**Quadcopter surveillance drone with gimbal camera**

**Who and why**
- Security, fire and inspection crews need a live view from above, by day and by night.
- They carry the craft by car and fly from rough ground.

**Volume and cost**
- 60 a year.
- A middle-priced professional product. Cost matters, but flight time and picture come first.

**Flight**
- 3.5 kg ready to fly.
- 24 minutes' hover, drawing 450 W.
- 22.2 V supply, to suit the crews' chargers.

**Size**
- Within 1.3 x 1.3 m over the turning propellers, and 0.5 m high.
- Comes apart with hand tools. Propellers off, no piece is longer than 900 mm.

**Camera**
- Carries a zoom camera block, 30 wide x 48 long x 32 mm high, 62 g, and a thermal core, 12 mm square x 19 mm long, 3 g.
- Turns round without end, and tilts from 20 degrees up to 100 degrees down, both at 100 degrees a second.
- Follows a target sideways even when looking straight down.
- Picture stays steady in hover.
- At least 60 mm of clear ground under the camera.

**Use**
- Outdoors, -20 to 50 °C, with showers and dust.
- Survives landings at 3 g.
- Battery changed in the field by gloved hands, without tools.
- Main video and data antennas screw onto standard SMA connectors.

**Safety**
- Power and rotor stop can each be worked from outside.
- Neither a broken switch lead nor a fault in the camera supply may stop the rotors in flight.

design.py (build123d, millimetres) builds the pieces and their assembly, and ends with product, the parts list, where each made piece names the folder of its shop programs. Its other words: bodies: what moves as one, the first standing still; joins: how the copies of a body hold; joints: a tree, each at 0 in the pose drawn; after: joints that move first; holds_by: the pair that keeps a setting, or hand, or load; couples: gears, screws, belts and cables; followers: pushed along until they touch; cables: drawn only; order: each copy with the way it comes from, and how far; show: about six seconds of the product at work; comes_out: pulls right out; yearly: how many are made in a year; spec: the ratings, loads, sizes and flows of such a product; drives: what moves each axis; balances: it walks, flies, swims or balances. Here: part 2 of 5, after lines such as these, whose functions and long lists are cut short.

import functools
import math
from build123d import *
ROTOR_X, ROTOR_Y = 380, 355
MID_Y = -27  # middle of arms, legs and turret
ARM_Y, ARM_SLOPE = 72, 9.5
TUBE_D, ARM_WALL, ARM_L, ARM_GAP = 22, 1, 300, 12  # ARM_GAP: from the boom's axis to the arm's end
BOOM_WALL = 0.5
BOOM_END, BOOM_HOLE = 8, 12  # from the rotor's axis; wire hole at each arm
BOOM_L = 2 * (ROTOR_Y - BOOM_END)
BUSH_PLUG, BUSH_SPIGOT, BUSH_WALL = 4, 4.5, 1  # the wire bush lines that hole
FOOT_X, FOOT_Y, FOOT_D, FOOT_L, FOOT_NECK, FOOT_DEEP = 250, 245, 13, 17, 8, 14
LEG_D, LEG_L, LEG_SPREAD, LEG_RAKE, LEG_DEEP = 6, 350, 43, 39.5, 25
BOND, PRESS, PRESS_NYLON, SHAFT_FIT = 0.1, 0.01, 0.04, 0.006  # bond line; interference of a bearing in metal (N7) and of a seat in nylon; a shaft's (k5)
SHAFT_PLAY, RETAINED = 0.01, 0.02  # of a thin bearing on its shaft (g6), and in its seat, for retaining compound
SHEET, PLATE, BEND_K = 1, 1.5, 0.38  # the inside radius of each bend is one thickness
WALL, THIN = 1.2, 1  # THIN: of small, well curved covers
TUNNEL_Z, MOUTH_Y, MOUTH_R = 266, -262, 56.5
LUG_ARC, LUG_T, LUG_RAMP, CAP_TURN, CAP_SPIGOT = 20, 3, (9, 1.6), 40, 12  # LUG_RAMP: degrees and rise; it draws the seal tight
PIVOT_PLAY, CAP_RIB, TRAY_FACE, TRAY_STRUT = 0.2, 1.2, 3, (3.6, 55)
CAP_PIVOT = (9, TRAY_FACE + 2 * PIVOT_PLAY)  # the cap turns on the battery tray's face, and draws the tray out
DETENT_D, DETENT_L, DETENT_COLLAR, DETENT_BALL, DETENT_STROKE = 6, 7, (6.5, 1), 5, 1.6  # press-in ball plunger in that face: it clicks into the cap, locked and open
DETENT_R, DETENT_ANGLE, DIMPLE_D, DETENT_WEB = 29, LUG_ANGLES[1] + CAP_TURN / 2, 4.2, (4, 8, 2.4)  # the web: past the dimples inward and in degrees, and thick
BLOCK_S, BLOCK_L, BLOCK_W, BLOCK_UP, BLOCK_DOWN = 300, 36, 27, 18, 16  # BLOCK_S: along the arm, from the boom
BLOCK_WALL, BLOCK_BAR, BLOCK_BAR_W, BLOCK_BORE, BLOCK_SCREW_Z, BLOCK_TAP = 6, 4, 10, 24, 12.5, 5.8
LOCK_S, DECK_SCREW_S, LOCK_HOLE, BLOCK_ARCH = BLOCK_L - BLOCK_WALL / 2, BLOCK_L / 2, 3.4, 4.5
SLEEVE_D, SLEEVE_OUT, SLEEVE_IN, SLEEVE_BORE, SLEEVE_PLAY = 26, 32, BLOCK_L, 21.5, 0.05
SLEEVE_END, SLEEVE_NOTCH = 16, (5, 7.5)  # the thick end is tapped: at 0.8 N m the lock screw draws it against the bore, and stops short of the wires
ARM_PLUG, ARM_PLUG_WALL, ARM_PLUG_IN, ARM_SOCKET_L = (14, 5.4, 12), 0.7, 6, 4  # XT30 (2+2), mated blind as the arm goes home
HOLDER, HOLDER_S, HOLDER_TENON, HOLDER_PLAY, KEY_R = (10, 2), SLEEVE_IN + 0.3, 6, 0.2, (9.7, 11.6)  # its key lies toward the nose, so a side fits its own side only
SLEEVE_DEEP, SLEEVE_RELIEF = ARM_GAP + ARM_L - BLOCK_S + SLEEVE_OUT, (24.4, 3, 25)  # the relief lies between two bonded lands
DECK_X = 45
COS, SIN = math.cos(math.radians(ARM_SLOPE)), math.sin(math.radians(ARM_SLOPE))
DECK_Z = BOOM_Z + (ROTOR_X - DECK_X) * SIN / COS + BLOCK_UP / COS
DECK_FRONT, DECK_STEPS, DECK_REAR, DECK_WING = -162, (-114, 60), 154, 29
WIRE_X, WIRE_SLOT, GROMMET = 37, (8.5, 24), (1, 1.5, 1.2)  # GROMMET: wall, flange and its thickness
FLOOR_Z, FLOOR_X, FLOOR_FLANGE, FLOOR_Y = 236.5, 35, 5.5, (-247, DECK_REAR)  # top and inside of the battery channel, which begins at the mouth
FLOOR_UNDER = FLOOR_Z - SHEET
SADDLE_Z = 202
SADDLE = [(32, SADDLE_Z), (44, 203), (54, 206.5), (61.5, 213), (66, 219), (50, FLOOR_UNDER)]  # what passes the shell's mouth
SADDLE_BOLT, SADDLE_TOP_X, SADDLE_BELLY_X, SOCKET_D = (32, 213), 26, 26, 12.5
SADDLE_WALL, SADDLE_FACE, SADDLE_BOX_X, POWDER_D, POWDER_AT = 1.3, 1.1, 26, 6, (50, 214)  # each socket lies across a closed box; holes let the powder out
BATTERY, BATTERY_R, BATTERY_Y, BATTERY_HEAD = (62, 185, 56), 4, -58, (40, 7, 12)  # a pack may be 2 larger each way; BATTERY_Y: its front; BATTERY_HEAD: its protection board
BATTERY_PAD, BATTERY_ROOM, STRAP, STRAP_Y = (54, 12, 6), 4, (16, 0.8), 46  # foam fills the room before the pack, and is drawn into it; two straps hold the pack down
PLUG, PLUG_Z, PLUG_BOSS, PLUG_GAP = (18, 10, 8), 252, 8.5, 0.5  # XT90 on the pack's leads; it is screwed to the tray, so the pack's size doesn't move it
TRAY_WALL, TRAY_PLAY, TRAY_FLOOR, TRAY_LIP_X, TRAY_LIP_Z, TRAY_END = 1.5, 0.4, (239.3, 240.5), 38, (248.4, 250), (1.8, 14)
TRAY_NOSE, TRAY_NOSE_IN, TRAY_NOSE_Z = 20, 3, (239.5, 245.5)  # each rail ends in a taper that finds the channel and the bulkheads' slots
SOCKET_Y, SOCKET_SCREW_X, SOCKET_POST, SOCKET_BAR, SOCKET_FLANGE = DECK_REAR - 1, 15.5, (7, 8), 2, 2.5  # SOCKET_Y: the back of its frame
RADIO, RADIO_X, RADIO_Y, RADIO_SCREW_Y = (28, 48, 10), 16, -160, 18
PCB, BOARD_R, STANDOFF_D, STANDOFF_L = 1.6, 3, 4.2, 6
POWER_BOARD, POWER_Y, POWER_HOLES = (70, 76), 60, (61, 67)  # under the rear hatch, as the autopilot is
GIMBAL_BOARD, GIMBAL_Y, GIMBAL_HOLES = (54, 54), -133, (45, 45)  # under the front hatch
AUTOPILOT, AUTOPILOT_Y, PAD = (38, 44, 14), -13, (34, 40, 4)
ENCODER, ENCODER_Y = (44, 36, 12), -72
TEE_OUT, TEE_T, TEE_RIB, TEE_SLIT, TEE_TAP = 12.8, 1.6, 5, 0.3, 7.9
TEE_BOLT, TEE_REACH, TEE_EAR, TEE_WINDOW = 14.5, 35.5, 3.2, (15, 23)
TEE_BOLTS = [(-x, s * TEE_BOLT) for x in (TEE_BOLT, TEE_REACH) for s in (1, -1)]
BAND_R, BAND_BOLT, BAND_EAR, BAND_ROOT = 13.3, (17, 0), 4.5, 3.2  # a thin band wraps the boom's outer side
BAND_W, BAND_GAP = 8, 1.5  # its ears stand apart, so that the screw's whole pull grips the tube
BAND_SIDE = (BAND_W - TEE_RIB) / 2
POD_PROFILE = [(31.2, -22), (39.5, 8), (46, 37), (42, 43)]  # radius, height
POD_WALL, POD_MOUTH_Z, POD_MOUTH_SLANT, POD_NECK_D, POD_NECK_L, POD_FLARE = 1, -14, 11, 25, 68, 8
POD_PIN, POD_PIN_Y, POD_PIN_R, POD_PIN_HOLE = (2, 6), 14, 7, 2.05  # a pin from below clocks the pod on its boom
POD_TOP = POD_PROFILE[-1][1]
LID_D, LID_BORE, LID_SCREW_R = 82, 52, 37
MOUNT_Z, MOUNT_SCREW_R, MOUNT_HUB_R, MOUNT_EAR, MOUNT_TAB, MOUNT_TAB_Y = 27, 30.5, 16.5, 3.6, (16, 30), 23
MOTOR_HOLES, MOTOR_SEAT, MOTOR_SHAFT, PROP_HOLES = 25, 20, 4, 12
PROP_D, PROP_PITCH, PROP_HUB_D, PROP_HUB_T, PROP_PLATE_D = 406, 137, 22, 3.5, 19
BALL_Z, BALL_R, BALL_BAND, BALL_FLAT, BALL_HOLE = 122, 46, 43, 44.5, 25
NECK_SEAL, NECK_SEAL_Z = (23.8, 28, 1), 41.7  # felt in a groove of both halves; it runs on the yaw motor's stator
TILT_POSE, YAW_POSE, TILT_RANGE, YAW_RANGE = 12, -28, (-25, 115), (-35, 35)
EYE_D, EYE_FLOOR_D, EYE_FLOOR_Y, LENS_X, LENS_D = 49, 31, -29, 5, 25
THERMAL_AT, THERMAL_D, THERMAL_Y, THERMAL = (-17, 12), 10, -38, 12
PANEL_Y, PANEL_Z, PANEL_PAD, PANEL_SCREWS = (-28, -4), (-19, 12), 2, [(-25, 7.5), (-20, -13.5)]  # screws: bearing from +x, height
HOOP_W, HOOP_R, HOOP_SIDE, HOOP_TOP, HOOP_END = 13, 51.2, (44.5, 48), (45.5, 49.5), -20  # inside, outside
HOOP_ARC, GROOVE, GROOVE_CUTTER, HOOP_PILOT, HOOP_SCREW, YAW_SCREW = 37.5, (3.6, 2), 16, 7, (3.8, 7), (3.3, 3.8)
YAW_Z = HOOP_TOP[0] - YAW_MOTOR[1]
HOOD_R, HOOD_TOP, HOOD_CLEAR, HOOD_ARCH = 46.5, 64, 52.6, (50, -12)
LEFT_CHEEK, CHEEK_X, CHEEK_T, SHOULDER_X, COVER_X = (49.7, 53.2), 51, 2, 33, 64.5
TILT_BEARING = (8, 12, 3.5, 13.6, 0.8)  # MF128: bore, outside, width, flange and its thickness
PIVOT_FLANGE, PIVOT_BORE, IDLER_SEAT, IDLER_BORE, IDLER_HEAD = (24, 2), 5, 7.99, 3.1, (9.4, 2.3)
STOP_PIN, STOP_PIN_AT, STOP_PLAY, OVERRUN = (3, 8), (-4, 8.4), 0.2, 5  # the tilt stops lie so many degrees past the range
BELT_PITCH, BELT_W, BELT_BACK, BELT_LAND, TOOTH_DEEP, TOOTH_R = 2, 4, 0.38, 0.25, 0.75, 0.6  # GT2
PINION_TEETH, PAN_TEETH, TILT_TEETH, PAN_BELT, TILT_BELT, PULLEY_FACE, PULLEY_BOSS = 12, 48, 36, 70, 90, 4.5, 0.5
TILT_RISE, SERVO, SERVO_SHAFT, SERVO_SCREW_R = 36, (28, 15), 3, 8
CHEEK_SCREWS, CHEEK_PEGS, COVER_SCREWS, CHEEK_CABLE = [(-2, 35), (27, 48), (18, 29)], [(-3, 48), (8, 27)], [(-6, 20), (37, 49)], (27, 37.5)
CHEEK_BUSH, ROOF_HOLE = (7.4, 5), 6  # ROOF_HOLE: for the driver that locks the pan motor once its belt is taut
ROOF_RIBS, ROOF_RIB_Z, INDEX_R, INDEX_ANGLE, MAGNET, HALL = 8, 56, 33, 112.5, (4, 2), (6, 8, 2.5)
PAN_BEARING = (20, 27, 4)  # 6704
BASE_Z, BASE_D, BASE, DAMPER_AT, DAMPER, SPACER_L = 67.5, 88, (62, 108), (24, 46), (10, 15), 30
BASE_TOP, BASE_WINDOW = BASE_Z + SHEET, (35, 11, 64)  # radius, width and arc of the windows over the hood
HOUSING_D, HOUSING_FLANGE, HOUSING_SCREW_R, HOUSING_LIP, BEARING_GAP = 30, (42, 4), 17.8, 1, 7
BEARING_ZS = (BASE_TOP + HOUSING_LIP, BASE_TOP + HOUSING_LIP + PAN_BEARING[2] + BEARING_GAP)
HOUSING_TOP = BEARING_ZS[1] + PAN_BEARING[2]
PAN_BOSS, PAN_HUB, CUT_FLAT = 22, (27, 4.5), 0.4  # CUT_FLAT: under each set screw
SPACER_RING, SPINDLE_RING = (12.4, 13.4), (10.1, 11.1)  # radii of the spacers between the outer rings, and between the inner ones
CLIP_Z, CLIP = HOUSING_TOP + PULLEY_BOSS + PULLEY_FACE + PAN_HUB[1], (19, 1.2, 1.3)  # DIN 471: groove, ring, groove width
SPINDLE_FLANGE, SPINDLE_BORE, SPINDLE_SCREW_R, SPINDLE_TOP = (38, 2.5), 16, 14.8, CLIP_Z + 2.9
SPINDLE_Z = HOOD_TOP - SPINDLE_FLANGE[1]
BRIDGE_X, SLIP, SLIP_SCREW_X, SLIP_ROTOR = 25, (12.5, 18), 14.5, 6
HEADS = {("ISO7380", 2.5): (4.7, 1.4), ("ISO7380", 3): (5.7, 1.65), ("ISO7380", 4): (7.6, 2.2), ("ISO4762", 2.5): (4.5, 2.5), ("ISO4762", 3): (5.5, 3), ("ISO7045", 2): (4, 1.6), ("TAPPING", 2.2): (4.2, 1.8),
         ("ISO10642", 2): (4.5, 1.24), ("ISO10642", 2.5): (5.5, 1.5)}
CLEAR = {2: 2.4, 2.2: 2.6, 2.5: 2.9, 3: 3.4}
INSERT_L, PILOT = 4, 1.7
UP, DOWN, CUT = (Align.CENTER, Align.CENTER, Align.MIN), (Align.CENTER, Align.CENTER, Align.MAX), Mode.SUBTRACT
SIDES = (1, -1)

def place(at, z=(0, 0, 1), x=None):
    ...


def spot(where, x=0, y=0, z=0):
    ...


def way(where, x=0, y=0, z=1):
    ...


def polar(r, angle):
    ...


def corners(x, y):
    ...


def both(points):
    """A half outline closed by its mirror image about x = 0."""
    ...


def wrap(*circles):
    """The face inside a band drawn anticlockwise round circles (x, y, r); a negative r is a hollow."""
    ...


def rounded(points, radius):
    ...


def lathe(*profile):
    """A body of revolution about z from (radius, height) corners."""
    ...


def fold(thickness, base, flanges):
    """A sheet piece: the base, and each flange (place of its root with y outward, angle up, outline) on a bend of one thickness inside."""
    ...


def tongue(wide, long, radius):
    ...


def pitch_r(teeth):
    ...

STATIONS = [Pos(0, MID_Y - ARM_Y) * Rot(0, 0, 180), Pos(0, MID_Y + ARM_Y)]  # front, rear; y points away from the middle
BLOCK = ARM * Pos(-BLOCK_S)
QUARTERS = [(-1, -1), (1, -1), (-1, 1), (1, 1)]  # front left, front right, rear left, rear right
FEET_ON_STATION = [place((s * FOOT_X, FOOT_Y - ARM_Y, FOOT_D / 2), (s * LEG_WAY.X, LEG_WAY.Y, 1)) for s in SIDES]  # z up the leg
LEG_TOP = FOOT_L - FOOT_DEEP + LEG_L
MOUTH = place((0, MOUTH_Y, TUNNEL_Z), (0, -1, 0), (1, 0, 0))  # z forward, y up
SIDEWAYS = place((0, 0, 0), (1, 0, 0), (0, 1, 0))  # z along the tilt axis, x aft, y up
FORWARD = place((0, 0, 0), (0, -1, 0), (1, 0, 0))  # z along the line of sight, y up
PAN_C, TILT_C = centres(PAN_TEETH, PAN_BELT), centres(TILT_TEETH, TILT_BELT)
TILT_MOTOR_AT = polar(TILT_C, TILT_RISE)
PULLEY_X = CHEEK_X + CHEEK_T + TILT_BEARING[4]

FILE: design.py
def make_leg_saddle():
    outline, high = rounded(both(SADDLE), 2), FLOOR_UNDER - SADDLE_Z
    inserts = [*[(s * SADDLE_TOP_X, 0, FLOOR_UNDER) for s in SIDES], *[(s * SADDLE_BELLY_X, 0, SADDLE_Z) for s in SIDES]]
    with BuildPart() as saddle:
        with BuildSketch(Plane.XZ):
            add(outline)
            offset(amount=-SADDLE_WALL, mode=CUT)
            with Locations(*both([SADDLE_BOLT])):
                Circle(3.2)
        extrude(amount=BLOCK_W / 2, both=True)
        with BuildSketch(*[Plane.XZ.offset(s * (BLOCK_W - SADDLE_FACE) / 2) for s in SIDES]):  # the boxes' faces
            add(outline)
            Rectangle(2 * SADDLE_BOX_X, 2 * FLOOR_Z, mode=CUT)
            with Locations(*both([POWDER_AT])):
                Circle(POWDER_D / 2, mode=CUT)
        extrude(amount=SADDLE_FACE / 2, both=True)
        with BuildSketch(*[Plane.YZ.offset(s * SADDLE_BOX_X) for s in SIDES]):  # and their inner walls
            with Locations((0, SADDLE_Z + high / 2)):
                Rectangle(BLOCK_W, high)
                Circle(POWDER_D, mode=CUT)
        extrude(amount=SADDLE_FACE / 2, both=True)
        for foot in FEET_ON_STATION:  # a wall in each leg's plane leads its moment into the box
            top, out = spot(foot, 0, 0, LEG_TOP), -way(foot)
            with BuildSketch(Plane((top.X, top.Y, SADDLE_Z + high / 2), x_dir=(out.X, out.Y, 0), z_dir=(out.Y, -out.X, 0))):
                Rectangle(3 * BLOCK_W, high)
            extrude(amount=SADDLE_WALL / 2, both=True)
        with Locations(*inserts):
            Cylinder(4, 14)
        with Locations(*[foot * Pos(0, 0, LEG_TOP - LEG_DEEP) for foot in FEET_ON_STATION]):
            Cylinder(SOCKET_D / 2, 4 * LEG_DEEP)
            Cylinder(LEG_D / 2 + BOND, 2 * LEG_DEEP, mode=CUT)
            Cone(LEG_D / 2 + 1.5, LEG_D / 2 + BOND, 10, align=DOWN, mode=CUT)
        extrude(Plane.XZ * outline, BLOCK_W / 2, both=True, mode=Mode.INTERSECT)
        with Locations(*inserts):
            Cylinder(2, 12, mode=CUT)
        with Locations(*[place((s * SADDLE_BOLT[0], 0, SADDLE_BOLT[1]), (0, 1, 0)) for s in SIDES]):
            Cylinder(CLEAR[3] / 2, BLOCK_W, mode=CUT)
    return saddle.part


def make_socket_holder():
    """Along z, as the root sleeve is. Its tenons float in the two bulkheads."""
    with BuildPart() as holder:
        with BuildSketch(Plane.XY.offset(-HOLDER_S)):
            RectangleRounded(BLOCK_W - HOLDER_PLAY, HOLDER[0], 1)
            Rectangle(BLOCK_W + 3 * SHEET, HOLDER_TENON)
            SlotOverall(ARM_PLUG[0] + BOND, ARM_PLUG[1] + BOND, mode=CUT)
        extrude(amount=-HOLDER[1])
        with Locations((sum(KEY_R) / 2, 0, -HOLDER_S)):
            Box(KEY_R[1] - KEY_R[0], SLEEVE_NOTCH[0] - 0.6, SLEEVE_NOTCH[1] - 0.5, align=UP)
        chamfer(holder.edges().group_by(Axis.Z)[-1].filter_by(Axis.X), 1)
    return holder.part


FLOOR_SCREWS = [tuple(spot(frame, s * SADDLE_TOP_X))[:2] for frame in STATIONS for s in SIDES]
DAMPERS = [(x, MID_Y + y) for x, y in corners(*DAMPER_AT)]
RADIO_SCREWS = [(x, RADIO_Y + y) for x, y in corners(RADIO_X, RADIO_SCREW_Y)]
POST_SCREWS = [(s * SOCKET_SCREW_X, SOCKET_Y - SOCKET_POST[1] / 2) for s in SIDES]
WIRE_SLOTS = [(a * WIRE_X, MID_Y + b * ARM_Y) for a, b in QUARTERS]
BOARD_SCREWS = [(x, at + y) for at, holes in ((POWER_Y, POWER_HOLES), (GIMBAL_Y, GIMBAL_HOLES)) for x, y in corners(holes[0] / 2, holes[1] / 2)]


def lower_deck_sheet():
    front, rear = FLOOR_Y
    half = FLOOR_X - SHEET
    with BuildSketch() as base:
        with Locations((0, (front + rear) / 2)):
            Rectangle(2 * half, rear - front)
        for y, wide, long in ((-213, 58, 58), (-121, 58, 32), (-86, 40, 28), (MID_Y, 58, 80), (33, 40, 30), (96, 58, 88), (RADIO_Y, 56, 26)):
            with Locations((0, y)):
                RectangleRounded(wide, long, 6, mode=CUT)
        with Locations(*FLOOR_SCREWS, *DAMPERS):
            Circle(CLEAR[3] / 2, mode=CUT)
        with Locations(*RADIO_SCREWS):
            Circle(CLEAR[2.5] / 2, mode=CUT)
        with Locations(*POST_SCREWS):
            Circle(CLEAR[2.2] / 2, mode=CUT)
    return SHEET, base.sketch, [(Pos(s * half, (front + rear) / 2) * Rot(0, 0, -90 * s), 90, tongue(rear - front, FLOOR_FLANGE, 3)) for s in SIDES]


def make_lower_deck():
    return fold(*lower_deck_sheet())


def upper_deck_sheet():
    half, (front, rear) = DECK_X - SHEET * math.tan(math.radians(ARM_SLOPE / 2)), DECK_STEPS
    nose, waist, tail = GIMBAL_HOLES[0] / 2 + 6.5, POWER_HOLES[0] / 2 + 6, SOCKET_SCREW_X + 4.5
    with BuildSketch() as base:
        Polygon(*both([(nose, DECK_FRONT), (nose, front - 6), (half, front), (half, rear), (waist, rear + 10), (waist, POWER_Y + POWER_BOARD[1] / 2 + 1), (tail, DECK_REAR - 12), (tail, DECK_REAR)]), align=None)
        for x, y, wide, long in ((0, GIMBAL_Y, 48, 34), (0, -99, 54, 12), (0, ENCODER_Y, 34, 26), (0, -44, 40, 16), (0, AUTOPILOT_Y, 20, 26), (0, 16, 46, 13), (0, POWER_Y, 60, 56), (0, 120, 34, 44),
                                 *[(s * x, y, wide, long) for s in SIDES for x, y, wide, long in ((32, -60, 15, 44), (31, -10, 18, 44))]):
            with Locations((x, y)):
                RectangleRounded(wide, long, 4, mode=CUT)
        with Locations(*WIRE_SLOTS):
            SlotOverall(*WIRE_SLOT[::-1], rotation=90, mode=CUT)
        with Locations(*BOARD_SCREWS):
            Circle(STANDOFF_D / 2, mode=CUT)  # clinch standoffs M3
        with Locations(*POST_SCREWS):
            Circle(CLEAR[2.2] / 2, mode=CUT)
    with BuildSketch() as wing:
        add(tongue(BLOCK_W - 2, DECK_WING, 4))
        for s, d in ((LOCK_S, 7), (DECK_SCREW_S, 3.6)):  # the lock screw's head passes through
            with Locations((0, (spot(BLOCK, -s, 0, BLOCK_UP).X - DECK_X) / COS - (DECK_X - half))):
                Circle(d / 2, mode=CUT)
    return SHEET, base.sketch, [(Pos(a * half, MID_Y + b * ARM_Y) * Rot(0, 0, -90 * a), -ARM_SLOPE, wing.sketch) for a, b in QUARTERS]


def make_upper_deck():
    return fold(*upper_deck_sheet())


def make_socket_frame():
    """Two posts lead the battery plug's push into both decks."""
    wide, deep = SOCKET_POST
    with BuildPart() as frame:
        with BuildSketch(Plane.XZ.offset(-SOCKET_Y)):
            with Locations((0, (FLOOR_Z + DECK_Z) / 2)):
                Rectangle(2 * SOCKET_SCREW_X + wide, DECK_Z - FLOOR_Z)
                RectangleRounded(2 * SOCKET_SCREW_X - wide, DECK_Z - FLOOR_Z - 2 * SOCKET_BAR, 3, mode=CUT)
            with Locations((0, (PLUG_Z + DECK_Z) / 2)):
                RectangleRounded(2 * SOCKET_SCREW_X + wide - 3 * SOCKET_BAR, DECK_Z - PLUG_Z - 2 * deep, 3, mode=CUT)
        extrude(amount=deep)
        with Locations(*[place((s * SOCKET_SCREW_X, SOCKET_Y, PLUG_Z), (0, 1, 0)) for s in SIDES]):
            Cylinder(2, 5.5, align=DOWN, mode=CUT)
        with Locations(*[(*at, z) for at in POST_SCREWS for z in (FLOOR_Z, DECK_Z)]):
            Cylinder(PILOT / 2, 14, mode=CUT)
    return frame.part


TRAY_FRONT = MOUTH_Y + CAP_SPIGOT + PIVOT_PLAY
TRAY_LEAN = Rot(70, 0, 0)  # the tray is longer than the powder bed is deep, and is sintered leaning
BATTERY_MIDDLE, BATTERY_REAR = BATTERY_Y + BATTERY[1] / 2, BATTERY_Y + BATTERY[1]
STRAPS = [Pos(0, BATTERY_MIDDLE + s * STRAP_Y, TRAY_FLOOR[0]) for s in SIDES]
TRAY_PLUG = place((0, BATTERY_REAR + PLUG_BOSS, PLUG_Z), (0, 1, 0), (1, 0, 0))
PLUG_SEATS = [TRAY_PLUG * Pos(s * SOCKET_SCREW_X) for s in SIDES]
DETENT = MOUTH * Pos(*polar(DETENT_R, DETENT_ANGLE), -CAP_SPIGOT - PIVOT_PLAY)


def make_battery_tray():
    outer, (low, high), (under, top), (thick, tall) = FLOOR_X - TRAY_PLAY, TRAY_LIP_Z, TRAY_FLOOR, TRAY_END
    inner, foot, front, rear = outer - TRAY_WALL, outer - 3.2, BATTERY_Y - BATTERY_ROOM - thick, BATTERY_REAR + thick
    rail = [(foot, FLOOR_Z), (inner, FLOOR_Z), (outer, FLOOR_Z + TRAY_WALL), (outer, low), (TRAY_LIP_X, low), (TRAY_LIP_X, high), (inner, high), (inner, top), (foot, top)]
    tip = [(x - TRAY_NOSE_IN, TRAY_NOSE_Z[0] + (z - FLOOR_Z) * (TRAY_NOSE_Z[1] - TRAY_NOSE_Z[0]) / (high - FLOOR_Z)) for x, z in rail]
    with BuildPart() as tray:
        for s in SIDES:
            for y, outline in ((TRAY_FRONT, rail), (rear, rail), (rear + TRAY_NOSE, tip)):
                with BuildSketch(Plane.XZ.offset(-y)):
                    Polygon(*[(s * x, z) for x, z in outline][::s], align=None)
            loft(ruled=True)
        with BuildSketch(Plane.XY.offset(under)):
            with Locations((0, (front + rear) / 2)):
                Rectangle(2 * inner, rear - front)
            with Locations((0, BATTERY_MIDDLE)):
                RectangleRounded(50, 2 * STRAP_Y - STRAP[0], 8, mode=CUT)
                with GridLocations(0, 2 * STRAP_Y + STRAP[0] + 32, 1, 2):
                    RectangleRounded(50, 32, 8, mode=CUT)
            with Locations((0, (TRAY_FRONT + BATTERY_Y) / 2)):
                Rectangle(2 * inner, 10)
        extrude(amount=top - under)
        with Locations(*STRAPS), GridLocations(BATTERY[0] + STRAP[1], 0, 2, 1):
            Box(STRAP[1] + 0.7, STRAP[0] + 1, 8, mode=CUT)
        with Locations((0, front + thick / 2, under), (0, rear - thick / 2, under)):
            Box(2 * outer, thick, tall, align=UP)
        with Locations((0, BATTERY_REAR, PLUG_Z - PLUG[2] / 2)):  # a rib leads the plug's pull into the rails
            Box(2 * inner, PLUG_BOSS - 0.5, TRAY_WALL, align=(Align.CENTER, Align.MIN, Align.MAX))
        with Locations(*PLUG_SEATS):
            Cylinder(4.3, PLUG_BOSS, align=DOWN)
            Cylinder(2, 5.5, align=DOWN, mode=CUT)
        with BuildSketch(Plane.XZ.offset(-TRAY_FRONT)):
            add(wrap((outer - 2.5, under + 2, 2), (0, TUNNEL_Z, 9), (2.5 - outer, under + 2, 2)))
            with Locations((0, TUNNEL_Z)):
                Circle(CAP_PIVOT[0] / 2 + 0.25, mode=CUT)
            with Locations((0, under + 10)):
                SlotOverall(27, 11, mode=CUT)
        extrude(amount=-TRAY_FACE)
        with Locations(DETENT):
            Cylinder(DETENT_D / 2 + 2.2, DETENT_L, align=DOWN)
            Cylinder((DETENT_D - PRESS_NYLON) / 2, DETENT_L, align=DOWN, mode=CUT)
            Cylinder(DETENT_COLLAR[0] / 2 + BOND, DETENT_COLLAR[1], align=DOWN, mode=CUT)
        for s in SIDES:  # struts from the cap's pivot to the rails
            head, end = Vector(s * 10, TRAY_FRONT + TRAY_FACE - 1, TUNNEL_Z - 4), Vector(s * (inner - 0.4), TRAY_FRONT + TRAY_STRUT[1], low - 1)
            with Locations(place(head, end - head)):
                Cylinder(TRAY_STRUT[0] / 2, (end - head).length, align=UP)
    with BuildPart() as leaning:
        add(TRAY_LEAN * tray.part)
    return leaning.part


def make_battery_pad():
    with BuildPart() as pad:
        with BuildSketch():
            RectangleRounded(*BATTERY_PAD[:2], 2)
        extrude(amount=BATTERY_PAD[2])
    return pad.part


# sockets and solder holes on the two boards, from each board's middle
POWER_PORTS = {"battery +": (-9, 31), "battery -": (9, 31), "stop": (-20, -33), "video": (-11, -33), "autopilot": (0, -33), "gimbal": (11, -33), "power": (20, -33),
               **{f"rotor {k + 1} {pole}": (a * 30.5, 12 + 7.5 * b + step) for k, (a, b) in enumerate(QUARTERS) for pole, step in (("+", 2.5), ("-", -2.5))}}
GIMBAL_PORTS = {"power": (11, 22.5), "autopilot": (-6, 22.5), "pan": (-22.5, -3), "slip ring": (22.5, -3)}
WIRE_HOLES = {"battery": 4.4, "rotor": 1.8}  # for the battery's leads, and the pins of the XT30 sockets


def board(size, holes, wires=()):
    with BuildPart() as bare:
        with BuildSketch():
            RectangleRounded(*size, BOARD_R)
            with GridLocations(*holes, 2, 2):
                Circle(1.6, mode=CUT)
            for at, d in wires:
                with Locations(at):
                    Circle(d / 2, mode=CUT)
        extrude(amount=PCB)
    return bare.part


def make_power_board():
    return board(POWER_BOARD, POWER_HOLES, [(at, d) for kind, d in WIRE_HOLES.items() for name, at in POWER_PORTS.items() if name.startswith(kind)])


def make_gimbal_board():
    return board(GIMBAL_BOARD, GIMBAL_HOLES)


def make_autopilot_pad():
    with BuildPart() as pad:
        with BuildSketch():
            RectangleRounded(*PAD[:2], 3)
            RectangleRounded(20, 26, 4, mode=CUT)
        extrude(amount=PAD[2])
    return pad.part


# ================================================================ arms, legs and pods
def make_root_sleeve():
    """Along z, from its shoulder outward; its notch lies toward the nose. It is tapped on both sides, for a left or a right arm."""
    seat, collar, bore, socket = (BLOCK_BORE - SLEEVE_PLAY) / 2, SLEEVE_D / 2, SLEEVE_BORE / 2, TUBE_D / 2 + BOND
    floor, land = SLEEVE_OUT - SLEEVE_DEEP, BLOCK_WALL - SLEEVE_IN
    with BuildPart() as sleeve:
        add(lathe((SLEEVE_END / 2, -SLEEVE_IN), (seat - 0.4, -SLEEVE_IN), (seat, 0.4 - SLEEVE_IN), (seat, 0), (collar, 0), (collar, SLEEVE_OUT - 0.5), (collar - 0.5, SLEEVE_OUT),
                  (socket + 0.4, SLEEVE_OUT), (socket, SLEEVE_OUT - 0.4), (socket, floor), (bore, floor), (bore, land), (SLEEVE_END / 2, land)))
        add(make_tube(SLEEVE_RELIEF[0], TUBE_D, *SLEEVE_RELIEF[1:]), mode=CUT)
        with Locations(place((0, 0, -LOCK_S), (0, 1, 0))):
            Cylinder(1.5, SLEEVE_D, mode=CUT)
        with Locations((seat, 0, -SLEEVE_IN)):
            Box(seat, *SLEEVE_NOTCH, align=UP, mode=CUT)
    return sleeve.part


def make_plug_holder():
    """Bonded in the root sleeve's end; its tab lies in the notch."""
    with BuildPart() as holder:
        with BuildSketch(Plane.XY.offset(-SLEEVE_IN)):
            Circle(SLEEVE_END / 2 - BOND / 2)
            Rectangle(SLEEVE_END, HOLDER[0], mode=Mode.INTERSECT)
            Rectangle(KEY_R[0] - 0.5, SLEEVE_NOTCH[0] - HOLDER_PLAY, align=(Align.MIN, Align.CENTER))
            SlotOverall(ARM_PLUG[0] + BOND, ARM_PLUG[1] + BOND, mode=CUT)
        extrude(amount=BLOCK_WALL)
    return holder.part


def make_wire_bush():
    """Along z from the arm's end inward; its spigot stands in the boom's hole."""
    plug, spigot, collar, gap = TUBE_D / 2 - ARM_WALL - BOND, BOOM_HOLE / 2 - 0.25, TUBE_D / 2 - 0.3, ARM_GAP - TUBE_D / 2 - BOND
    bore = spigot - BUSH_WALL
    return lathe((bore + 0.3, -BUSH_SPIGOT), (spigot - 0.3, -BUSH_SPIGOT), (spigot, 0.3 - BUSH_SPIGOT), (spigot, -gap), (collar, -gap), (collar, 0), (plug, 0), (plug, BUSH_PLUG),
                 (plug - BUSH_WALL, BUSH_PLUG), (bore, 0), (bore, 0.3 - BUSH_SPIGOT))


BOOM_PINS = [place((0, end * (ROTOR_Y - POD_PIN_Y), 0), (SIN, 0, s * COS)) for end in SIDES for s in SIDES]  # one of each pair points down, on the left or on the right


def make_boom():
    """Along y; the wire holes face -x."""
    with BuildPart() as boom:
        with BuildSketch(Plane.XZ):
            Circle(TUBE_D / 2)
            Circle(TUBE_D / 2 - BOOM_WALL, mode=CUT)
        extrude(amount=BOOM_L / 2, both=True)
        with Locations(*[place((0, MID_Y + s * ARM_Y, 0), (-1, 0, 0)) for s in SIDES]):
            Cylinder(BOOM_HOLE / 2, TUBE_D, align=UP, mode=CUT)
        with Locations(*BOOM_PINS):
            Cylinder(POD_PIN_HOLE / 2, TUBE_D, align=UP, mode=CUT)
    return boom.part


def tee_plate():
    gap = (TEE_BOLT - TEE_EAR - BAND_W / 2) / 2
    half = [(BAND_BOLT[0], BAND_SIDE, TEE_RIB / 2), (gap - TUBE_D / 2, gap + BAND_W / 2, -gap), (0, TEE_BOLT, TEE_EAR), (-TEE_REACH, TEE_BOLT, TEE_EAR)]
    with BuildSketch() as plate:
        add(wrap(*half, *[(x, -y, r) for x, y, r in half[::-1]]))
        with Locations((-(TEE_BOLT + TEE_REACH) / 2, 0)):
            RectangleRounded(*TEE_WINDOW, 3, mode=CUT)
    return plate.sketch


def band_back():
    """Seen along the boom: the middle of the ear's root, where that root meets the band, and where the band runs out above the plate."""
    rise = math.degrees(math.asin((BAND_EAR + BAND_ROOT) / (BAND_R + BAND_ROOT)))
    return Vector(polar(BAND_R + BAND_ROOT, rise)), Vector(polar(BAND_R, rise)), Vector(0, BAND_R)


def tee_ribs():
    """The half collars: two round the arm, and three quarters that meet round the boom."""
    r, inside = TEE_RIB / 2, TEE_BOLT - TEE_RIB / 2 - 3
    hook = [(0, TEE_BOLT, r), (-TEE_BOLT, TEE_BOLT, r), (-TEE_BOLT, -TEE_BOLT, r), (0, -TEE_BOLT, r), (-inside, -inside, -3), (-inside, inside, -3)]
    band = [(BAND_BOLT[0], -BAND_SIDE, r), (BAND_BOLT[0], BAND_SIDE, r), (0, BAND_SIDE, r), (0, -BAND_SIDE, r)]
    return [wrap(*hook), wrap((-TEE_REACH, TEE_BOLT, r), (-TEE_REACH, -TEE_BOLT, r)), wrap(*band)]


def tee_jaw():
    """The boom lies along y and the arm along -x, both at z = 0."""
    with BuildPart() as jaw:
        extrude(Pos(0, 0, TEE_OUT - TEE_T) * tee_plate(), TEE_T, dir=(0, 0, 1))
        for rib in tee_ribs():
            extrude(Pos(0, 0, TEE_SLIT / 2) * rib, TEE_OUT - TEE_T - TEE_SLIT / 2, dir=(0, 0, 1))
        root, flank, crest = band_back()
        with BuildSketch(Plane.XZ):
            with BuildLine():
                Polyline((root.X, BAND_EAR), (2 * BAND_R, BAND_EAR), (2 * BAND_R, BAND_R), crest)
                TangentArc(crest, flank, tangent=(1, 0))
                TangentArc((root.X, BAND_EAR), flank, tangent=(-1, 0))
            make_face()
        extrude(amount=BAND_W, both=True, mode=CUT)
        with Locations(BAND_BOLT):
            Box(BAND_BOLT[0], 2 * BAND_W, BAND_GAP, mode=CUT)
        Cylinder(TUBE_D / 2, 4 * TEE_BOLT, rotation=(90, 0, 0), mode=CUT)
        with Locations(Rot(0, -90, 0) * Pos(0, 0, TUBE_D / 2 - 2)):
            Cylinder(TUBE_D / 2, TEE_REACH, rotation=(0, 0, 180), align=UP, mode=CUT)
    return jaw.part


def make_lower_tee_jaw():
    with BuildPart() as jaw:
        add(tee_jaw())
        with Locations(*TEE_BOLTS, BAND_BOLT):
            Cylinder(CLEAR[2.5] / 2, 2 * TEE_OUT, mode=CUT)
    return jaw.part


def make_upper_tee_jaw():
    with BuildPart() as jaw:
        add(tee_jaw())
        with Locations(*[(*at, TEE_SLIT / 2) for at in (*TEE_BOLTS, BAND_BOLT)]):
            Cylinder(2.5 / 2, TEE_TAP, align=UP, mode=CUT)
            Cylinder(2.05 / 2, TEE_OUT, align=UP, mode=CUT)
    return jaw.part


def foot_tangent():
    """Where the taper leaves the ball."""
    neck = math.hypot(FOOT_NECK / 2, FOOT_L)
    return polar(FOOT_D / 2, math.degrees(math.atan2(FOOT_L, FOOT_NECK / 2) - math.acos(FOOT_D / 2 / neck)))


def make_foot():
    bore = LEG_D / 2 + BOND / 2
    with BuildPart() as foot:
        with BuildSketch(Plane.XZ):
            with BuildLine():
                Polyline((0, -FOOT_D / 2), (0, FOOT_L - FOOT_DEEP), (bore, FOOT_L - FOOT_DEEP), (bore, FOOT_L), (FOOT_NECK / 2, FOOT_L), foot_tangent())
                TangentArc((0, -FOOT_D / 2), foot_tangent(), tangent=(1, 0))
            make_face()
        revolve(axis=Axis.Z)
    return foot.part


def pod_body(inset):
    (r0, z0), (r1, z1), (r2, z2), (r3, z3) = POD_PROFILE
    with BuildPart() as body:
        with BuildSketch(Plane.XZ):
            with BuildLine():
                top = z3 - 2.2 * inset
                Polyline((r3 - inset * 0.2, top), (0, top), (0, z0), (r0 - inset, z0))
                flank = ThreePointArc((r0 - inset, z0), (r1 - inset, z1), (r2 - inset, z2))
                TangentArc((r2 - inset, z2), (r3 - inset * 0.2, top), tangent=flank % 1)
            make_face()
        revolve(axis=Axis.Z)
    return body.part


def make_pod():
    neck, r, long = place((0, BOOM_END, 0), (0, 1, 0), (0, 0, -1)), POD_NECK_D / 2, POD_NECK_L - BOOM_END
    with BuildPart() as inside:  # boom socket, ribs and bosses
        with Locations((0, BOOM_END + 0.5, 0)):
            Box(100, 1.4, 19)
        with Locations((0, 31, 0)):
            Box(1.4, 46, 20, align=UP)
        with Locations(neck * Pos(0, 0, -1.5)):
            Cylinder(r, long, align=UP)
        with Locations((0, POD_PIN_Y, 0)):
            Cylinder(POD_PIN[0] + 0.5, POD_PIN_R + POD_PIN[1], align=DOWN)
        for k in range(4):
            with Locations(Rot(0, 0, 45 + 90 * k)):
                with Locations((MOUNT_SCREW_R, 0, MOUNT_Z)):
                    Cylinder(3.8, 7, align=DOWN)
                with Locations((LID_SCREW_R, 0, POD_TOP - POD_WALL)):
                    Cylinder(2.3, 8, align=DOWN)
            with BuildSketch(Plane.XZ.rotated((0, 0, 45 + 90 * k))):
                Polygon((MOUNT_SCREW_R, MOUNT_Z - 6), (38, 2), (48, 2), (48, POD_TOP - 2), (LID_SCREW_R, POD_TOP - 2), (LID_SCREW_R - 1, MOUNT_Z - 0.5), (MOUNT_SCREW_R, MOUNT_Z - 0.5), align=None)
            extrude(amount=0.9, both=True)
    with BuildPart() as pod:
        add(pod_body(0))
        with Locations(neck):
            add(lathe((0, 0), (r, 0), (r, 44), (r - 0.3, long), (0, long)))
        fillet(pod.edges().filter_by(GeomType.BSPLINE), POD_FLARE)
        add(pod_body(POD_WALL) - inside.part, mode=CUT)
        with BuildSketch(Plane.XY.offset(POD_TOP)):
            Circle(LID_D / 2 - 2)
            with PolarLocations(LID_SCREW_R + 2, 4, 45):
                SlotCenterToCenter(4, 4.6, mode=CUT)
        extrude(amount=-4, mode=CUT)
        with Locations((0, 0, POD_TOP)):
            Cylinder(LID_D / 2 + 0.2, POD_WALL, align=DOWN, mode=CUT)
        with Locations(neck):
            add(lathe((0, -2), (5.5, -2), (5.5, 0), (TUBE_D / 2 + BOND, 0), (TUBE_D / 2 + BOND, long - 0.3), (TUBE_D / 2 + 0.4, long), (0, long)), mode=CUT)
        with Locations((0, POD_PIN_Y, 0)):
            Cylinder(POD_PIN_HOLE / 2, TUBE_D, align=DOWN, mode=CUT)
        split(bisect_by=Plane(Pos(0, 0, POD_MOUTH_Z) * Rot(-POD_MOUTH_SLANT, 0, 0)))
        with Locations((0, 0, MOUNT_Z)), PolarLocations(MOUNT_SCREW_R, 4, 45):
            Cylinder(2, 5.8, align=DOWN, mode=CUT)
        with Locations((0, 0, POD_TOP)), PolarLocations(LID_SCREW_R, 4, 45):
            Cylinder(PILOT / 2, 8, align=DOWN, mode=CUT)
    return pod.part


def make_pod_lid():
    with BuildPart() as lid:
        with BuildSketch():
            Circle(LID_D / 2)
            Circle(LID_BORE / 2, mode=CUT)
            with PolarLocations(LID_SCREW_R, 4, 45):
                Circle(CLEAR[2.2] / 2, mode=CUT)
        extrude(amount=POD_WALL)
    return lid.part


def motor_plate_sheet():
    with BuildSketch() as base:
        add(wrap(*[circle for k in range(4) for circle in ((*polar(MOUNT_SCREW_R, 45 + 90 * k), MOUNT_EAR), (*polar(MOUNT_HUB_R + 5, 90 + 90 * k), -6))]))
        Rectangle(MOUNT_TAB[0], MOUNT_TAB_Y, align=(Align.CENTER, Align.MAX))
        Circle(5, mode=CUT)
        with PolarLocations(MOUNT_SCREW_R, 4, 45):
            Circle(CLEAR[3] / 2, mode=CUT)
        with PolarLocations(MOTOR_HOLES / 2, 4, 45):
            Circle(1.6, mode=CUT)
    return PLATE, base.sketch, [(Pos(0, -MOUNT_TAB_Y) * Rot(0, 0, 180), -90, tongue(*MOUNT_TAB, 3))]  # the tab cools the speed controller


def make_motor_plate():
    return fold(*motor_plate_sheet())


def make_propeller_plate():
    with BuildPart() as plate:
        with BuildSketch():
            Circle(PROP_PLATE_D / 2)
            Circle(MOTOR_SHAFT / 2 + 0.1, mode=CUT)
            with GridLocations(PROP_HOLES, 0, 2, 1):
                Circle(1.6, mode=CUT)
        extrude(amount=PLATE)
    return plate.part


# ================================================================ turret
def countersink(d):
    """The hole of a countersunk screw, from the face down."""
    head, _ = HEADS["ISO10642", d]
    r = (d + 0.2) / 2
    return lathe((0, 2), (head / 2, 2), (head / 2, 0), (r, r - head / 2), (r, -6), (0, -6))


def make_turret_plate():
    with BuildPart() as plate:
        with BuildSketch() as outline:
            Circle(BASE_D / 2)
            RectangleRounded(*BASE, 7)
            fillet([v for v in outline.vertices() if abs(math.hypot(v.X, v.Y) - BASE_D / 2) < 0.01], 8)
            Circle(HOUSING_D / 2 + 0.1, mode=CUT)
            r, wide, arc = BASE_WINDOW
            for middle in (0, 180):
                SlotArc(Edge.make_three_point_arc(*[polar(r, middle + k * arc / 2) for k in (-1, 0, 1)]), wide, mode=CUT)
            with Locations((0, r)):
                Circle(8, mode=CUT)
            with Locations(*corners(*DAMPER_AT), *[(s * BRIDGE_X, 0) for s in SIDES]):
                Circle(CLEAR[3] / 2, mode=CUT)
            with PolarLocations(HOUSING_SCREW_R, 3, 90):
                Circle(CLEAR[2.5] / 2, mode=CUT)
            with Locations(*[(s * SERVO_SCREW_R, -PAN_C) for s in SIDES]):
                SlotCenterToCenter(1.5, 2.2, rotation=90, mode=CUT)  # to tension the belt
        extrude(amount=SHEET)
    return plate.part


def make_pan_housing():
    """From the face of its flange up."""
    r, flange, seat, top = HOUSING_D / 2, HOUSING_FLANGE[0] / 2, (PAN_BEARING[1] + RETAINED) / 2, HOUSING_TOP - BASE_TOP
    with BuildPart() as housing:
        add(lathe((seat - 1, -SHEET), (r - 0.3, -SHEET), (r, 0.3 - SHEET), (r, 0), (flange, 0), (flange, HOUSING_FLANGE[1]), (r, HOUSING_FLANGE[1]), (r, top),
                  (seat + 0.3, top), (seat, top - 0.3), (seat, HOUSING_LIP), (seat - 1, HOUSING_LIP)))
        with PolarLocations(HOUSING_SCREW_R, 3, 90):
            Cylinder(1.25, HOUSING_FLANGE[1], align=UP, mode=CUT)
    return housing.part


def spacer_ring(inner, outer):
    return lathe((inner, 0), (outer, 0), (outer, BEARING_GAP), (inner, BEARING_GAP))


def make_bearing_spacer():
    return spacer_ring(*SPACER_RING)


def make_spindle_spacer():
    return spacer_ring(*SPINDLE_RING)


def spindle_profile():
    seat, groove, flange, neck = (PAN_BEARING[0] - SHAFT_PLAY) / 2, CLIP[0] / 2, SPINDLE_FLANGE[0] / 2, PAN_BEARING[0] / 2 + 1
    return [(flange, SPINDLE_Z), (flange, HOOD_TOP), (neck, HOOD_TOP), (neck, BEARING_ZS[0]), (seat, BEARING_ZS[0]), (seat, CLIP_Z),
            (groove, CLIP_Z), (groove, CLIP_Z + CLIP[2]), (seat, CLIP_Z + CLIP[2]), (seat, SPINDLE_TOP - 0.4), (seat - 0.4, SPINDLE_TOP)]


def make_pan_spindle():
    with BuildPart() as spindle:
        add(lathe((SPINDLE_BORE / 2, SPINDLE_Z), *spindle_profile(), (SPINDLE_BORE / 2, SPINDLE_TOP)))
        with Locations((-PAN_BEARING[0] / 2 + CUT_FLAT, 0, CLIP_Z - PAN_HUB[1])):
            Box(2, 12, 10, align=(Align.MAX, Align.CENTER, Align.MIN), mode=CUT)  # for the set screw
        with Locations((0, 0, HOOD_TOP)), PolarLocations(SPINDLE_SCREW_R, 4, 45):
            add(countersink(2.5), mode=CUT)
    return spindle.part


def toothed(teeth):
    """The outline of a GT2 pulley."""
    r = pitch_r(teeth) - BELT_LAND
    with BuildSketch() as outline:
        Circle(r)
        with PolarLocations(r - TOOTH_DEEP + TOOTH_R, teeth):
            Circle(TOOTH_R, mode=CUT)
    return outline.sketch


def wheel(teeth, bore, boss, screw, hub=None):
    """From the face that bears on the bearing; its set screw lies toward -x."""
    top = PULLEY_BOSS + PULLEY_FACE
    with BuildPart() as pulley:
        Cylinder(boss / 2, PULLEY_BOSS, align=UP)
        extrude(Pos(0, 0, PULLEY_BOSS) * toothed(teeth), PULLEY_FACE)
        if hub:
            with Locations((0, 0, top)):
                Cylinder(hub[0] / 2, hub[1], align=UP)
        add(lathe((0, 0), (bore / 2 + 0.3, 0), (bore / 2, 0.3), (bore / 2, 20), (0, 20)), mode=CUT)
        with Locations(place((0, 0, top + hub[1] / 2 if hub else top - PULLEY_FACE / 2), (-1, 0, 0))):
            Cylinder(screw / 2, 20, align=UP, mode=CUT)
    return pulley.part


def make_pan_pulley():
    return wheel(PAN_TEETH, PAN_BEARING[0], PAN_BOSS, 2.5, PAN_HUB)


def make_tilt_pulley():
    return wheel(TILT_TEETH, TILT_BEARING[0], IDLER_HEAD[0], 2)

def make_slip_ring_bridge():
    with BuildPart() as bridge:
        with BuildSketch():
            add(wrap((BRIDGE_X, 0, 4.5), (0, 0.5, 9.5), (-BRIDGE_X, 0, 4.5), (0, -0.5, 9.5)))
            Circle(SLIP[0] / 2 + 0.15, mode=CUT)
            for x, d in ((BRIDGE_X, 3), (SLIP_SCREW_X, 2)):
                with GridLocations(2 * x, 0, 2, 1):
                    Circle(CLEAR[d] / 2, mode=CUT)
        extrude(amount=SHEET)
    return bridge.part


def cheek_outline(inset, foot=(0, 0, 15)):
    """Aft and up from the tilt axis: round the wheel, the tilt motor and the top front corner."""
    return wrap(*[(y, z, r - inset) for y, z, r in (foot, (*TILT_MOTOR_AT, 17.5), (-4, 50, 6))])


TILT_MOTOR_SCREWS = [tuple(spot(Pos(*TILT_MOTOR_AT) * Rot(0, 0, TILT_RISE), 0, s * SERVO_SCREW_R))[:2] for s in SIDES]


def make_yoke():
    side, shoulder_foot = Plane(SIDEWAYS), (-4, 24, 6)
    with BuildPart() as cheek:
        extrude(side.offset(-LEFT_CHEEK[1]) * wrap((0, 0, 11), (17, 50, 6), (-17, 50, 6)), 22, dir=(1, 0, 0))
        add(lathe((0, 58), (HOOD_R - 0.6, 58), (LEFT_CHEEK[1] + 1.6, 12), (LEFT_CHEEK[1] + 1.6, -12), (0, -12)), mode=Mode.INTERSECT)
    with BuildPart() as room:
        add(lathe((0, 0), (HOOD_R - THIN, 0), (HOOD_R - THIN, HOOD_TOP - 3), (HOOD_R - 3, HOOD_TOP - WALL), (SPINDLE_FLANGE[0] / 2 + 2, HOOD_TOP - WALL),
                  (SPINDLE_FLANGE[0] / 2 + 2, SPINDLE_Z - 1.5), (0, SPINDLE_Z - 1.5)))
        extrude(side.offset(SHOULDER_X + THIN) * cheek_outline(THIN, shoulder_foot), CHEEK_X - SHOULDER_X - THIN - 1.5, dir=(1, 0, 0))
        with Locations((0, 0, SPINDLE_Z)), PolarLocations(SPINDLE_SCREW_R, 4, 45):
            Cylinder(3.4, 6.5, align=DOWN, mode=CUT)
        with Locations(*[SIDEWAYS * Pos(*at, CHEEK_X) for at in CHEEK_SCREWS]):
            Cylinder(3.4, 6.5, align=DOWN, mode=CUT)
        with Locations((0, 0, ROOF_RIB_Z)), PolarLocations(SPINDLE_FLANGE[0] / 2, ROOF_RIBS, INDEX_ANGLE):
            Box(HOOD_R - SPINDLE_FLANGE[0] / 2 - 0.5, WALL, HOOD_TOP, align=(Align.MIN, Align.CENTER, Align.MIN), mode=CUT)
        with Locations((*polar(INDEX_R, INDEX_ANGLE), HOOD_TOP)):
            Cylinder(MAGNET[0] / 2 + WALL, MAGNET[1] + WALL, align=DOWN, mode=CUT)
    with BuildPart() as sweep:  # the room in which hoop and ball turn
        Sphere(HOOD_CLEAR, rotation=(0, 90, 0))
        split(bisect_by=Plane.YZ.offset(-LEFT_CHEEK[0]))
        with Locations(FORWARD * Pos(0, HOOD_ARCH[1], 17)):
            Cylinder(HOOD_ARCH[0], 50, align=UP)
    with BuildPart() as yoke:
        add(lathe((0, 10), (HOOD_R, 10), (HOOD_R, HOOD_TOP - 2), (HOOD_R - 2, HOOD_TOP), (0, HOOD_TOP)))
        add(cheek.part)
        extrude(side.offset(SHOULDER_X) * cheek_outline(0, shoulder_foot), CHEEK_X - SHOULDER_X, dir=(1, 0, 0))
        add(room.part, mode=CUT)
        add(sweep.part, mode=CUT)
        with Locations((0, 0, SPINDLE_Z)):
            Cylinder(SPINDLE_FLANGE[0] / 2 + 0.3, 5, align=UP, mode=CUT)
            add(lathe((0, 0), (SPINDLE_BORE / 2 - 0.1, 0), (SPINDLE_BORE / 2 - 0.1, 3), (SPINDLE_BORE / 2 - 0.6, 3.5), (0, 3.5)))  # pilot in the spindle
            Cylinder(SLIP_ROTOR / 2 + BOND, 12, mode=CUT)
            with PolarLocations(SPINDLE_SCREW_R, 4, 45):
                Cylinder(1.75, 7, align=DOWN, mode=CUT)
        with Locations((*polar(INDEX_R, INDEX_ANGLE), HOOD_TOP)):
            Cylinder(MAGNET[0] / 2 + BOND, MAGNET[1], align=DOWN, mode=CUT)
        with Locations((0, -PAN_C, HOOD_TOP)), GridLocations(2 * SERVO_SCREW_R, 0, 2, 1):
            Cylinder(ROOF_HOLE / 2, 4 * WALL, mode=CUT)
        with Locations(SIDEWAYS * Pos(0, 0, CHEEK_X)):
            with Locations(TILT_MOTOR_AT):
                Cylinder(SERVO[0] / 2 + 1.2, 4, mode=CUT)
            with Locations(CHEEK_CABLE):  # a bush lines the cables' hole in the plate
                Cylinder(CHEEK_BUSH[0] / 2, CHEEK_T + 0.4, align=UP)
                Cylinder(CHEEK_BUSH[1] / 2, 3 * CHEEK_T, mode=CUT)
            with Locations(*COVER_SCREWS):
                Cylinder(1.4, 4, mode=CUT)
            with Locations(*CHEEK_SCREWS):
                Cylinder(1.75, 7, align=DOWN, mode=CUT)
            with Locations(*CHEEK_PEGS):
                add(lathe((0, 0), (1.5, 0), (1.5, CHEEK_T - 0.4), (1.1, CHEEK_T), (0, CHEEK_T)))
        with Locations(SIDEWAYS * Pos(0, 0, -LEFT_CHEEK[1])):
            Cylinder((TILT_BEARING[1] - PRESS_NYLON) / 2, 10, mode=CUT)
    return yoke.part


def make_cheek_plate():
    with BuildPart() as plate:
        with BuildSketch():
            add(cheek_outline(1.5))
            Circle((TILT_BEARING[1] - PRESS) / 2, mode=CUT)
            for places, d in ((CHEEK_SCREWS, CLEAR[2.5]), (CHEEK_PEGS[:1], 3.2), (COVER_SCREWS, 2), ([CHEEK_CABLE], CHEEK_BUSH[0] + 1), ([TILT_MOTOR_AT, (13, 20)], 7),
                              ([(3, 19), (22, 13), (32, 25), (5, 40), (42, 30), (61, 44)], 7.5)):
                with Locations(*places):
                    Circle(d / 2, mode=CUT)
            with Locations(CHEEK_PEGS[1]):
                SlotCenterToCenter(1, 3.2, rotation=-Vector(1, 0).get_angle(Vector(CHEEK_PEGS[1]) - Vector(CHEEK_PEGS[0])), mode=CUT)
            with Locations(*TILT_MOTOR_SCREWS):
                SlotCenterToCenter(1.5, 2.2, rotation=TILT_RISE, mode=CUT)  # to tension the belt
            pin, (low, high) = Vector(STOP_PIN_AT), TILT_RANGE
            ends = [pin.rotate(Axis.Z, a) for a in (low - OVERRUN, (low + high) / 2, high + OVERRUN)]
            SlotArc(Edge.make_three_point_arc(*ends), STOP_PIN[0] + 2 * STOP_PLAY, mode=CUT)  # its ends stop the tilt
        extrude(amount=CHEEK_T)
    return plate.part


def make_belt_cover():
    deep = COVER_X - CHEEK_X
    with BuildPart() as room:
        extrude(cheek_outline(THIN), deep - THIN, dir=(0, 0, 1))
        chamfer(room.edges().group_by(Axis.Z)[-1], 2.4)
        with Locations(*[(*at, CHEEK_T) for at in COVER_SCREWS]):
            Cylinder(3.4, deep, align=UP, mode=CUT)
    with BuildPart() as cover:
        extrude(Pos(0, 0, 0.3) * cheek_outline(0), deep - 0.3, dir=(0, 0, 1))
        chamfer(cover.edges().group_by(Axis.Z)[-1], 3)
        add(room.part, mode=CUT)
        with Locations(*[(*at, CHEEK_T + 2) for at in COVER_SCREWS]):
            Cylinder(2.3, deep, align=UP, mode=CUT)
            Cylinder(CLEAR[2] / 2, 4, mode=CUT)
    return cover.part


def hoop_inside(grow, low):
    side, top = HOOP_SIDE[0] + grow, HOOP_TOP[0] + grow
    with BuildSketch() as inside:
        Polygon((-side, low), (side, low), (side, top), (-side, top), align=None)
        fillet(inside.vertices().group_by(Axis.Y)[-1], HOOP_ARC + grow)
    return inside.sketch


def hoop_outline():
    with BuildSketch() as outline:
        Circle(HOOP_R)
        with Locations((0, HOOP_END)):
            Rectangle(2 * HOOP_SIDE[1], HOOP_TOP[1] - HOOP_END, align=(Align.CENTER, Align.MIN), mode=Mode.INTERSECT)
        add(hoop_inside(0, 2 * HOOP_END), mode=CUT)
    return outline.sketch


HOOP_SCREWS = [(s * HOOP_SCREW[0], s * HOOP_SCREW[1]) for s in SIDES]
YAW_SCREWS = [(s * YAW_SCREW[0], s * YAW_SCREW[1]) for s in SIDES]


def make_tilt_hoop():
    with BuildPart() as hoop:
        extrude(Plane.XZ * hoop_outline(), HOOP_W / 2, both=True)
        with BuildSketch(Plane.XZ):  # cable groove from the right pivot to the yaw motor
            add(hoop_inside(GROOVE[1], 2 * HOOP_END))
            split(bisect_by=Plane.YZ)
            with Locations((0, HOOP_TOP[0] + GROOVE[1] - GROOVE_CUTTER / 2)):
                Circle(GROOVE_CUTTER / 2)
        extrude(amount=GROOVE[0] / 2, both=True, mode=CUT)
        with Locations(SIDEWAYS):
            Cylinder(HOOP_PILOT / 2, HOOP_R, align=UP, mode=CUT)
            Cylinder(1.5, HOOP_R, align=DOWN, mode=CUT)
            with Locations(STOP_PIN_AT):
                Cylinder((STOP_PIN[0] - PRESS) / 2, HOOP_R, align=UP, mode=CUT)
            with Locations(*HOOP_SCREWS):
                Cylinder(1, HOOP_R, align=UP, mode=CUT)
        with Locations(*[(*at, HOOP_TOP[1]) for at in YAW_SCREWS]):
            add(countersink(2), mode=CUT)
    return hoop.part


def pivot_profile():
    """From the hoop's face outward."""
    pilot, flange, r, (_, thick) = HOOP_PILOT / 2 - 0.01, PIVOT_FLANGE[0] / 2, TILT_BEARING[0] / 2, PIVOT_FLANGE
    seat = PULLEY_X - HOOP_SIDE[1]
    end = seat + PULLEY_BOSS + PULLEY_FACE
    return [(pilot - 0.3, -1.5), (pilot, -1.2), (pilot, 0), (flange, 0), (flange, thick), (IDLER_HEAD[0] / 2, thick), (IDLER_HEAD[0] / 2, seat - TILT_BEARING[2]),
            (r + SHAFT_FIT / 2, seat - TILT_BEARING[2]), (r + SHAFT_FIT / 2, seat), (r - 0.01, seat + 0.3), (r - 0.01, end - 0.3), (r - 0.31, end)]


def make_tilt_pivot():
    profile = pivot_profile()
    with BuildPart() as pivot:
        add(lathe((PIVOT_BORE / 2, profile[0][1]), *profile, (PIVOT_BORE / 2, profile[-1][1])))
        with Locations((-TILT_BEARING[0] / 2 + CUT_FLAT, 0, profile[-1][1] - PULLEY_FACE)):
            Box(2, 8, 10, align=(Align.MAX, Align.CENTER, Align.MIN), mode=CUT)  # for the set screw
        with Locations(*[(*at, PIVOT_FLANGE[1]) for at in HOOP_SCREWS]):
            add(countersink(2), mode=CUT)
        with Locations(-Vector(STOP_PIN_AT)):
            Cylinder(STOP_PIN[0] / 2 + 0.1, 3 * PIVOT_FLANGE[1], mode=CUT)  # the stop pin clocks it
    return pivot.part


IDLER_L = LEFT_CHEEK[1] + TILT_BEARING[4] + 0.3 - HOOP_SIDE[1]
IDLER_TOP = IDLER_L + IDLER_HEAD[1]


def make_idler_pin():
    """From the hoop's face outward; a screw through it draws it onto the hoop."""
    bore, r, head = IDLER_BORE / 2, IDLER_SEAT / 2, IDLER_HEAD[0] / 2
    return lathe((bore, 0), (r - 0.3, 0), (r, 0.3), (r, IDLER_L), (head, IDLER_L), (head, IDLER_TOP - 0.3), (head - 0.3, IDLER_TOP), (bore, IDLER_TOP))


def globe(inset):
    with BuildPart() as ball:
        Sphere(BALL_R - inset, rotation=(0, 0, 180))
        with Locations((0, 0, inset - BALL_FLAT)):
            Cylinder(BALL_BAND - inset, 2 * BALL_R, rotation=(0, 0, 180), align=UP, mode=Mode.INTERSECT)
    return ball.part


def panel_prism(grow):
    with BuildPart() as prism:
        with BuildSketch(Plane(SIDEWAYS).offset(24)):
            with Locations((sum(PANEL_Y) / 2, sum(PANEL_Z) / 2)):
                RectangleRounded(PANEL_Y[1] - PANEL_Y[0] + 2 * grow, PANEL_Z[1] - PANEL_Z[0] + 2 * grow, 2 + grow)
        extrude(amount=BALL_R)
    return prism.part


def eye(grow):
    """The dish round the lenses."""
    with BuildPart() as dish:
        for y, x, d in ((EYE_FLOOR_Y + (2 if grow else 0), LENS_X, EYE_FLOOR_D + grow), (THERMAL_Y - 1, 0, EYE_D + 3 * grow)):
            with BuildSketch(Plane.XZ.offset(-y)):
                with Locations((x, 0)):
                    Circle(d / 2)
        loft()
        extrude(dish.faces().sort_by(Axis.Y)[0], 12)
    return dish.part


def ball_neck():
    """The collar round the yaw motor, and what is cut from it: the motor's way and the seal's groove."""
    groove = NECK_SEAL[1] + 0.2
    return (Pos(0, 0, NECK_SEAL_Z - THIN) * Solid.make_cylinder(groove / 2 + THIN, 10),
            lathe((0, YAW_Z + 5), (BALL_HOLE / 2, YAW_Z + 5), (BALL_HOLE / 2, NECK_SEAL_Z), (groove / 2, NECK_SEAL_Z), (groove / 2, NECK_SEAL_Z + NECK_SEAL[2]),
                  (BALL_HOLE / 2, NECK_SEAL_Z + NECK_SEAL[2]), (BALL_HOLE / 2, BALL_R + 1), (0, BALL_R + 1)))
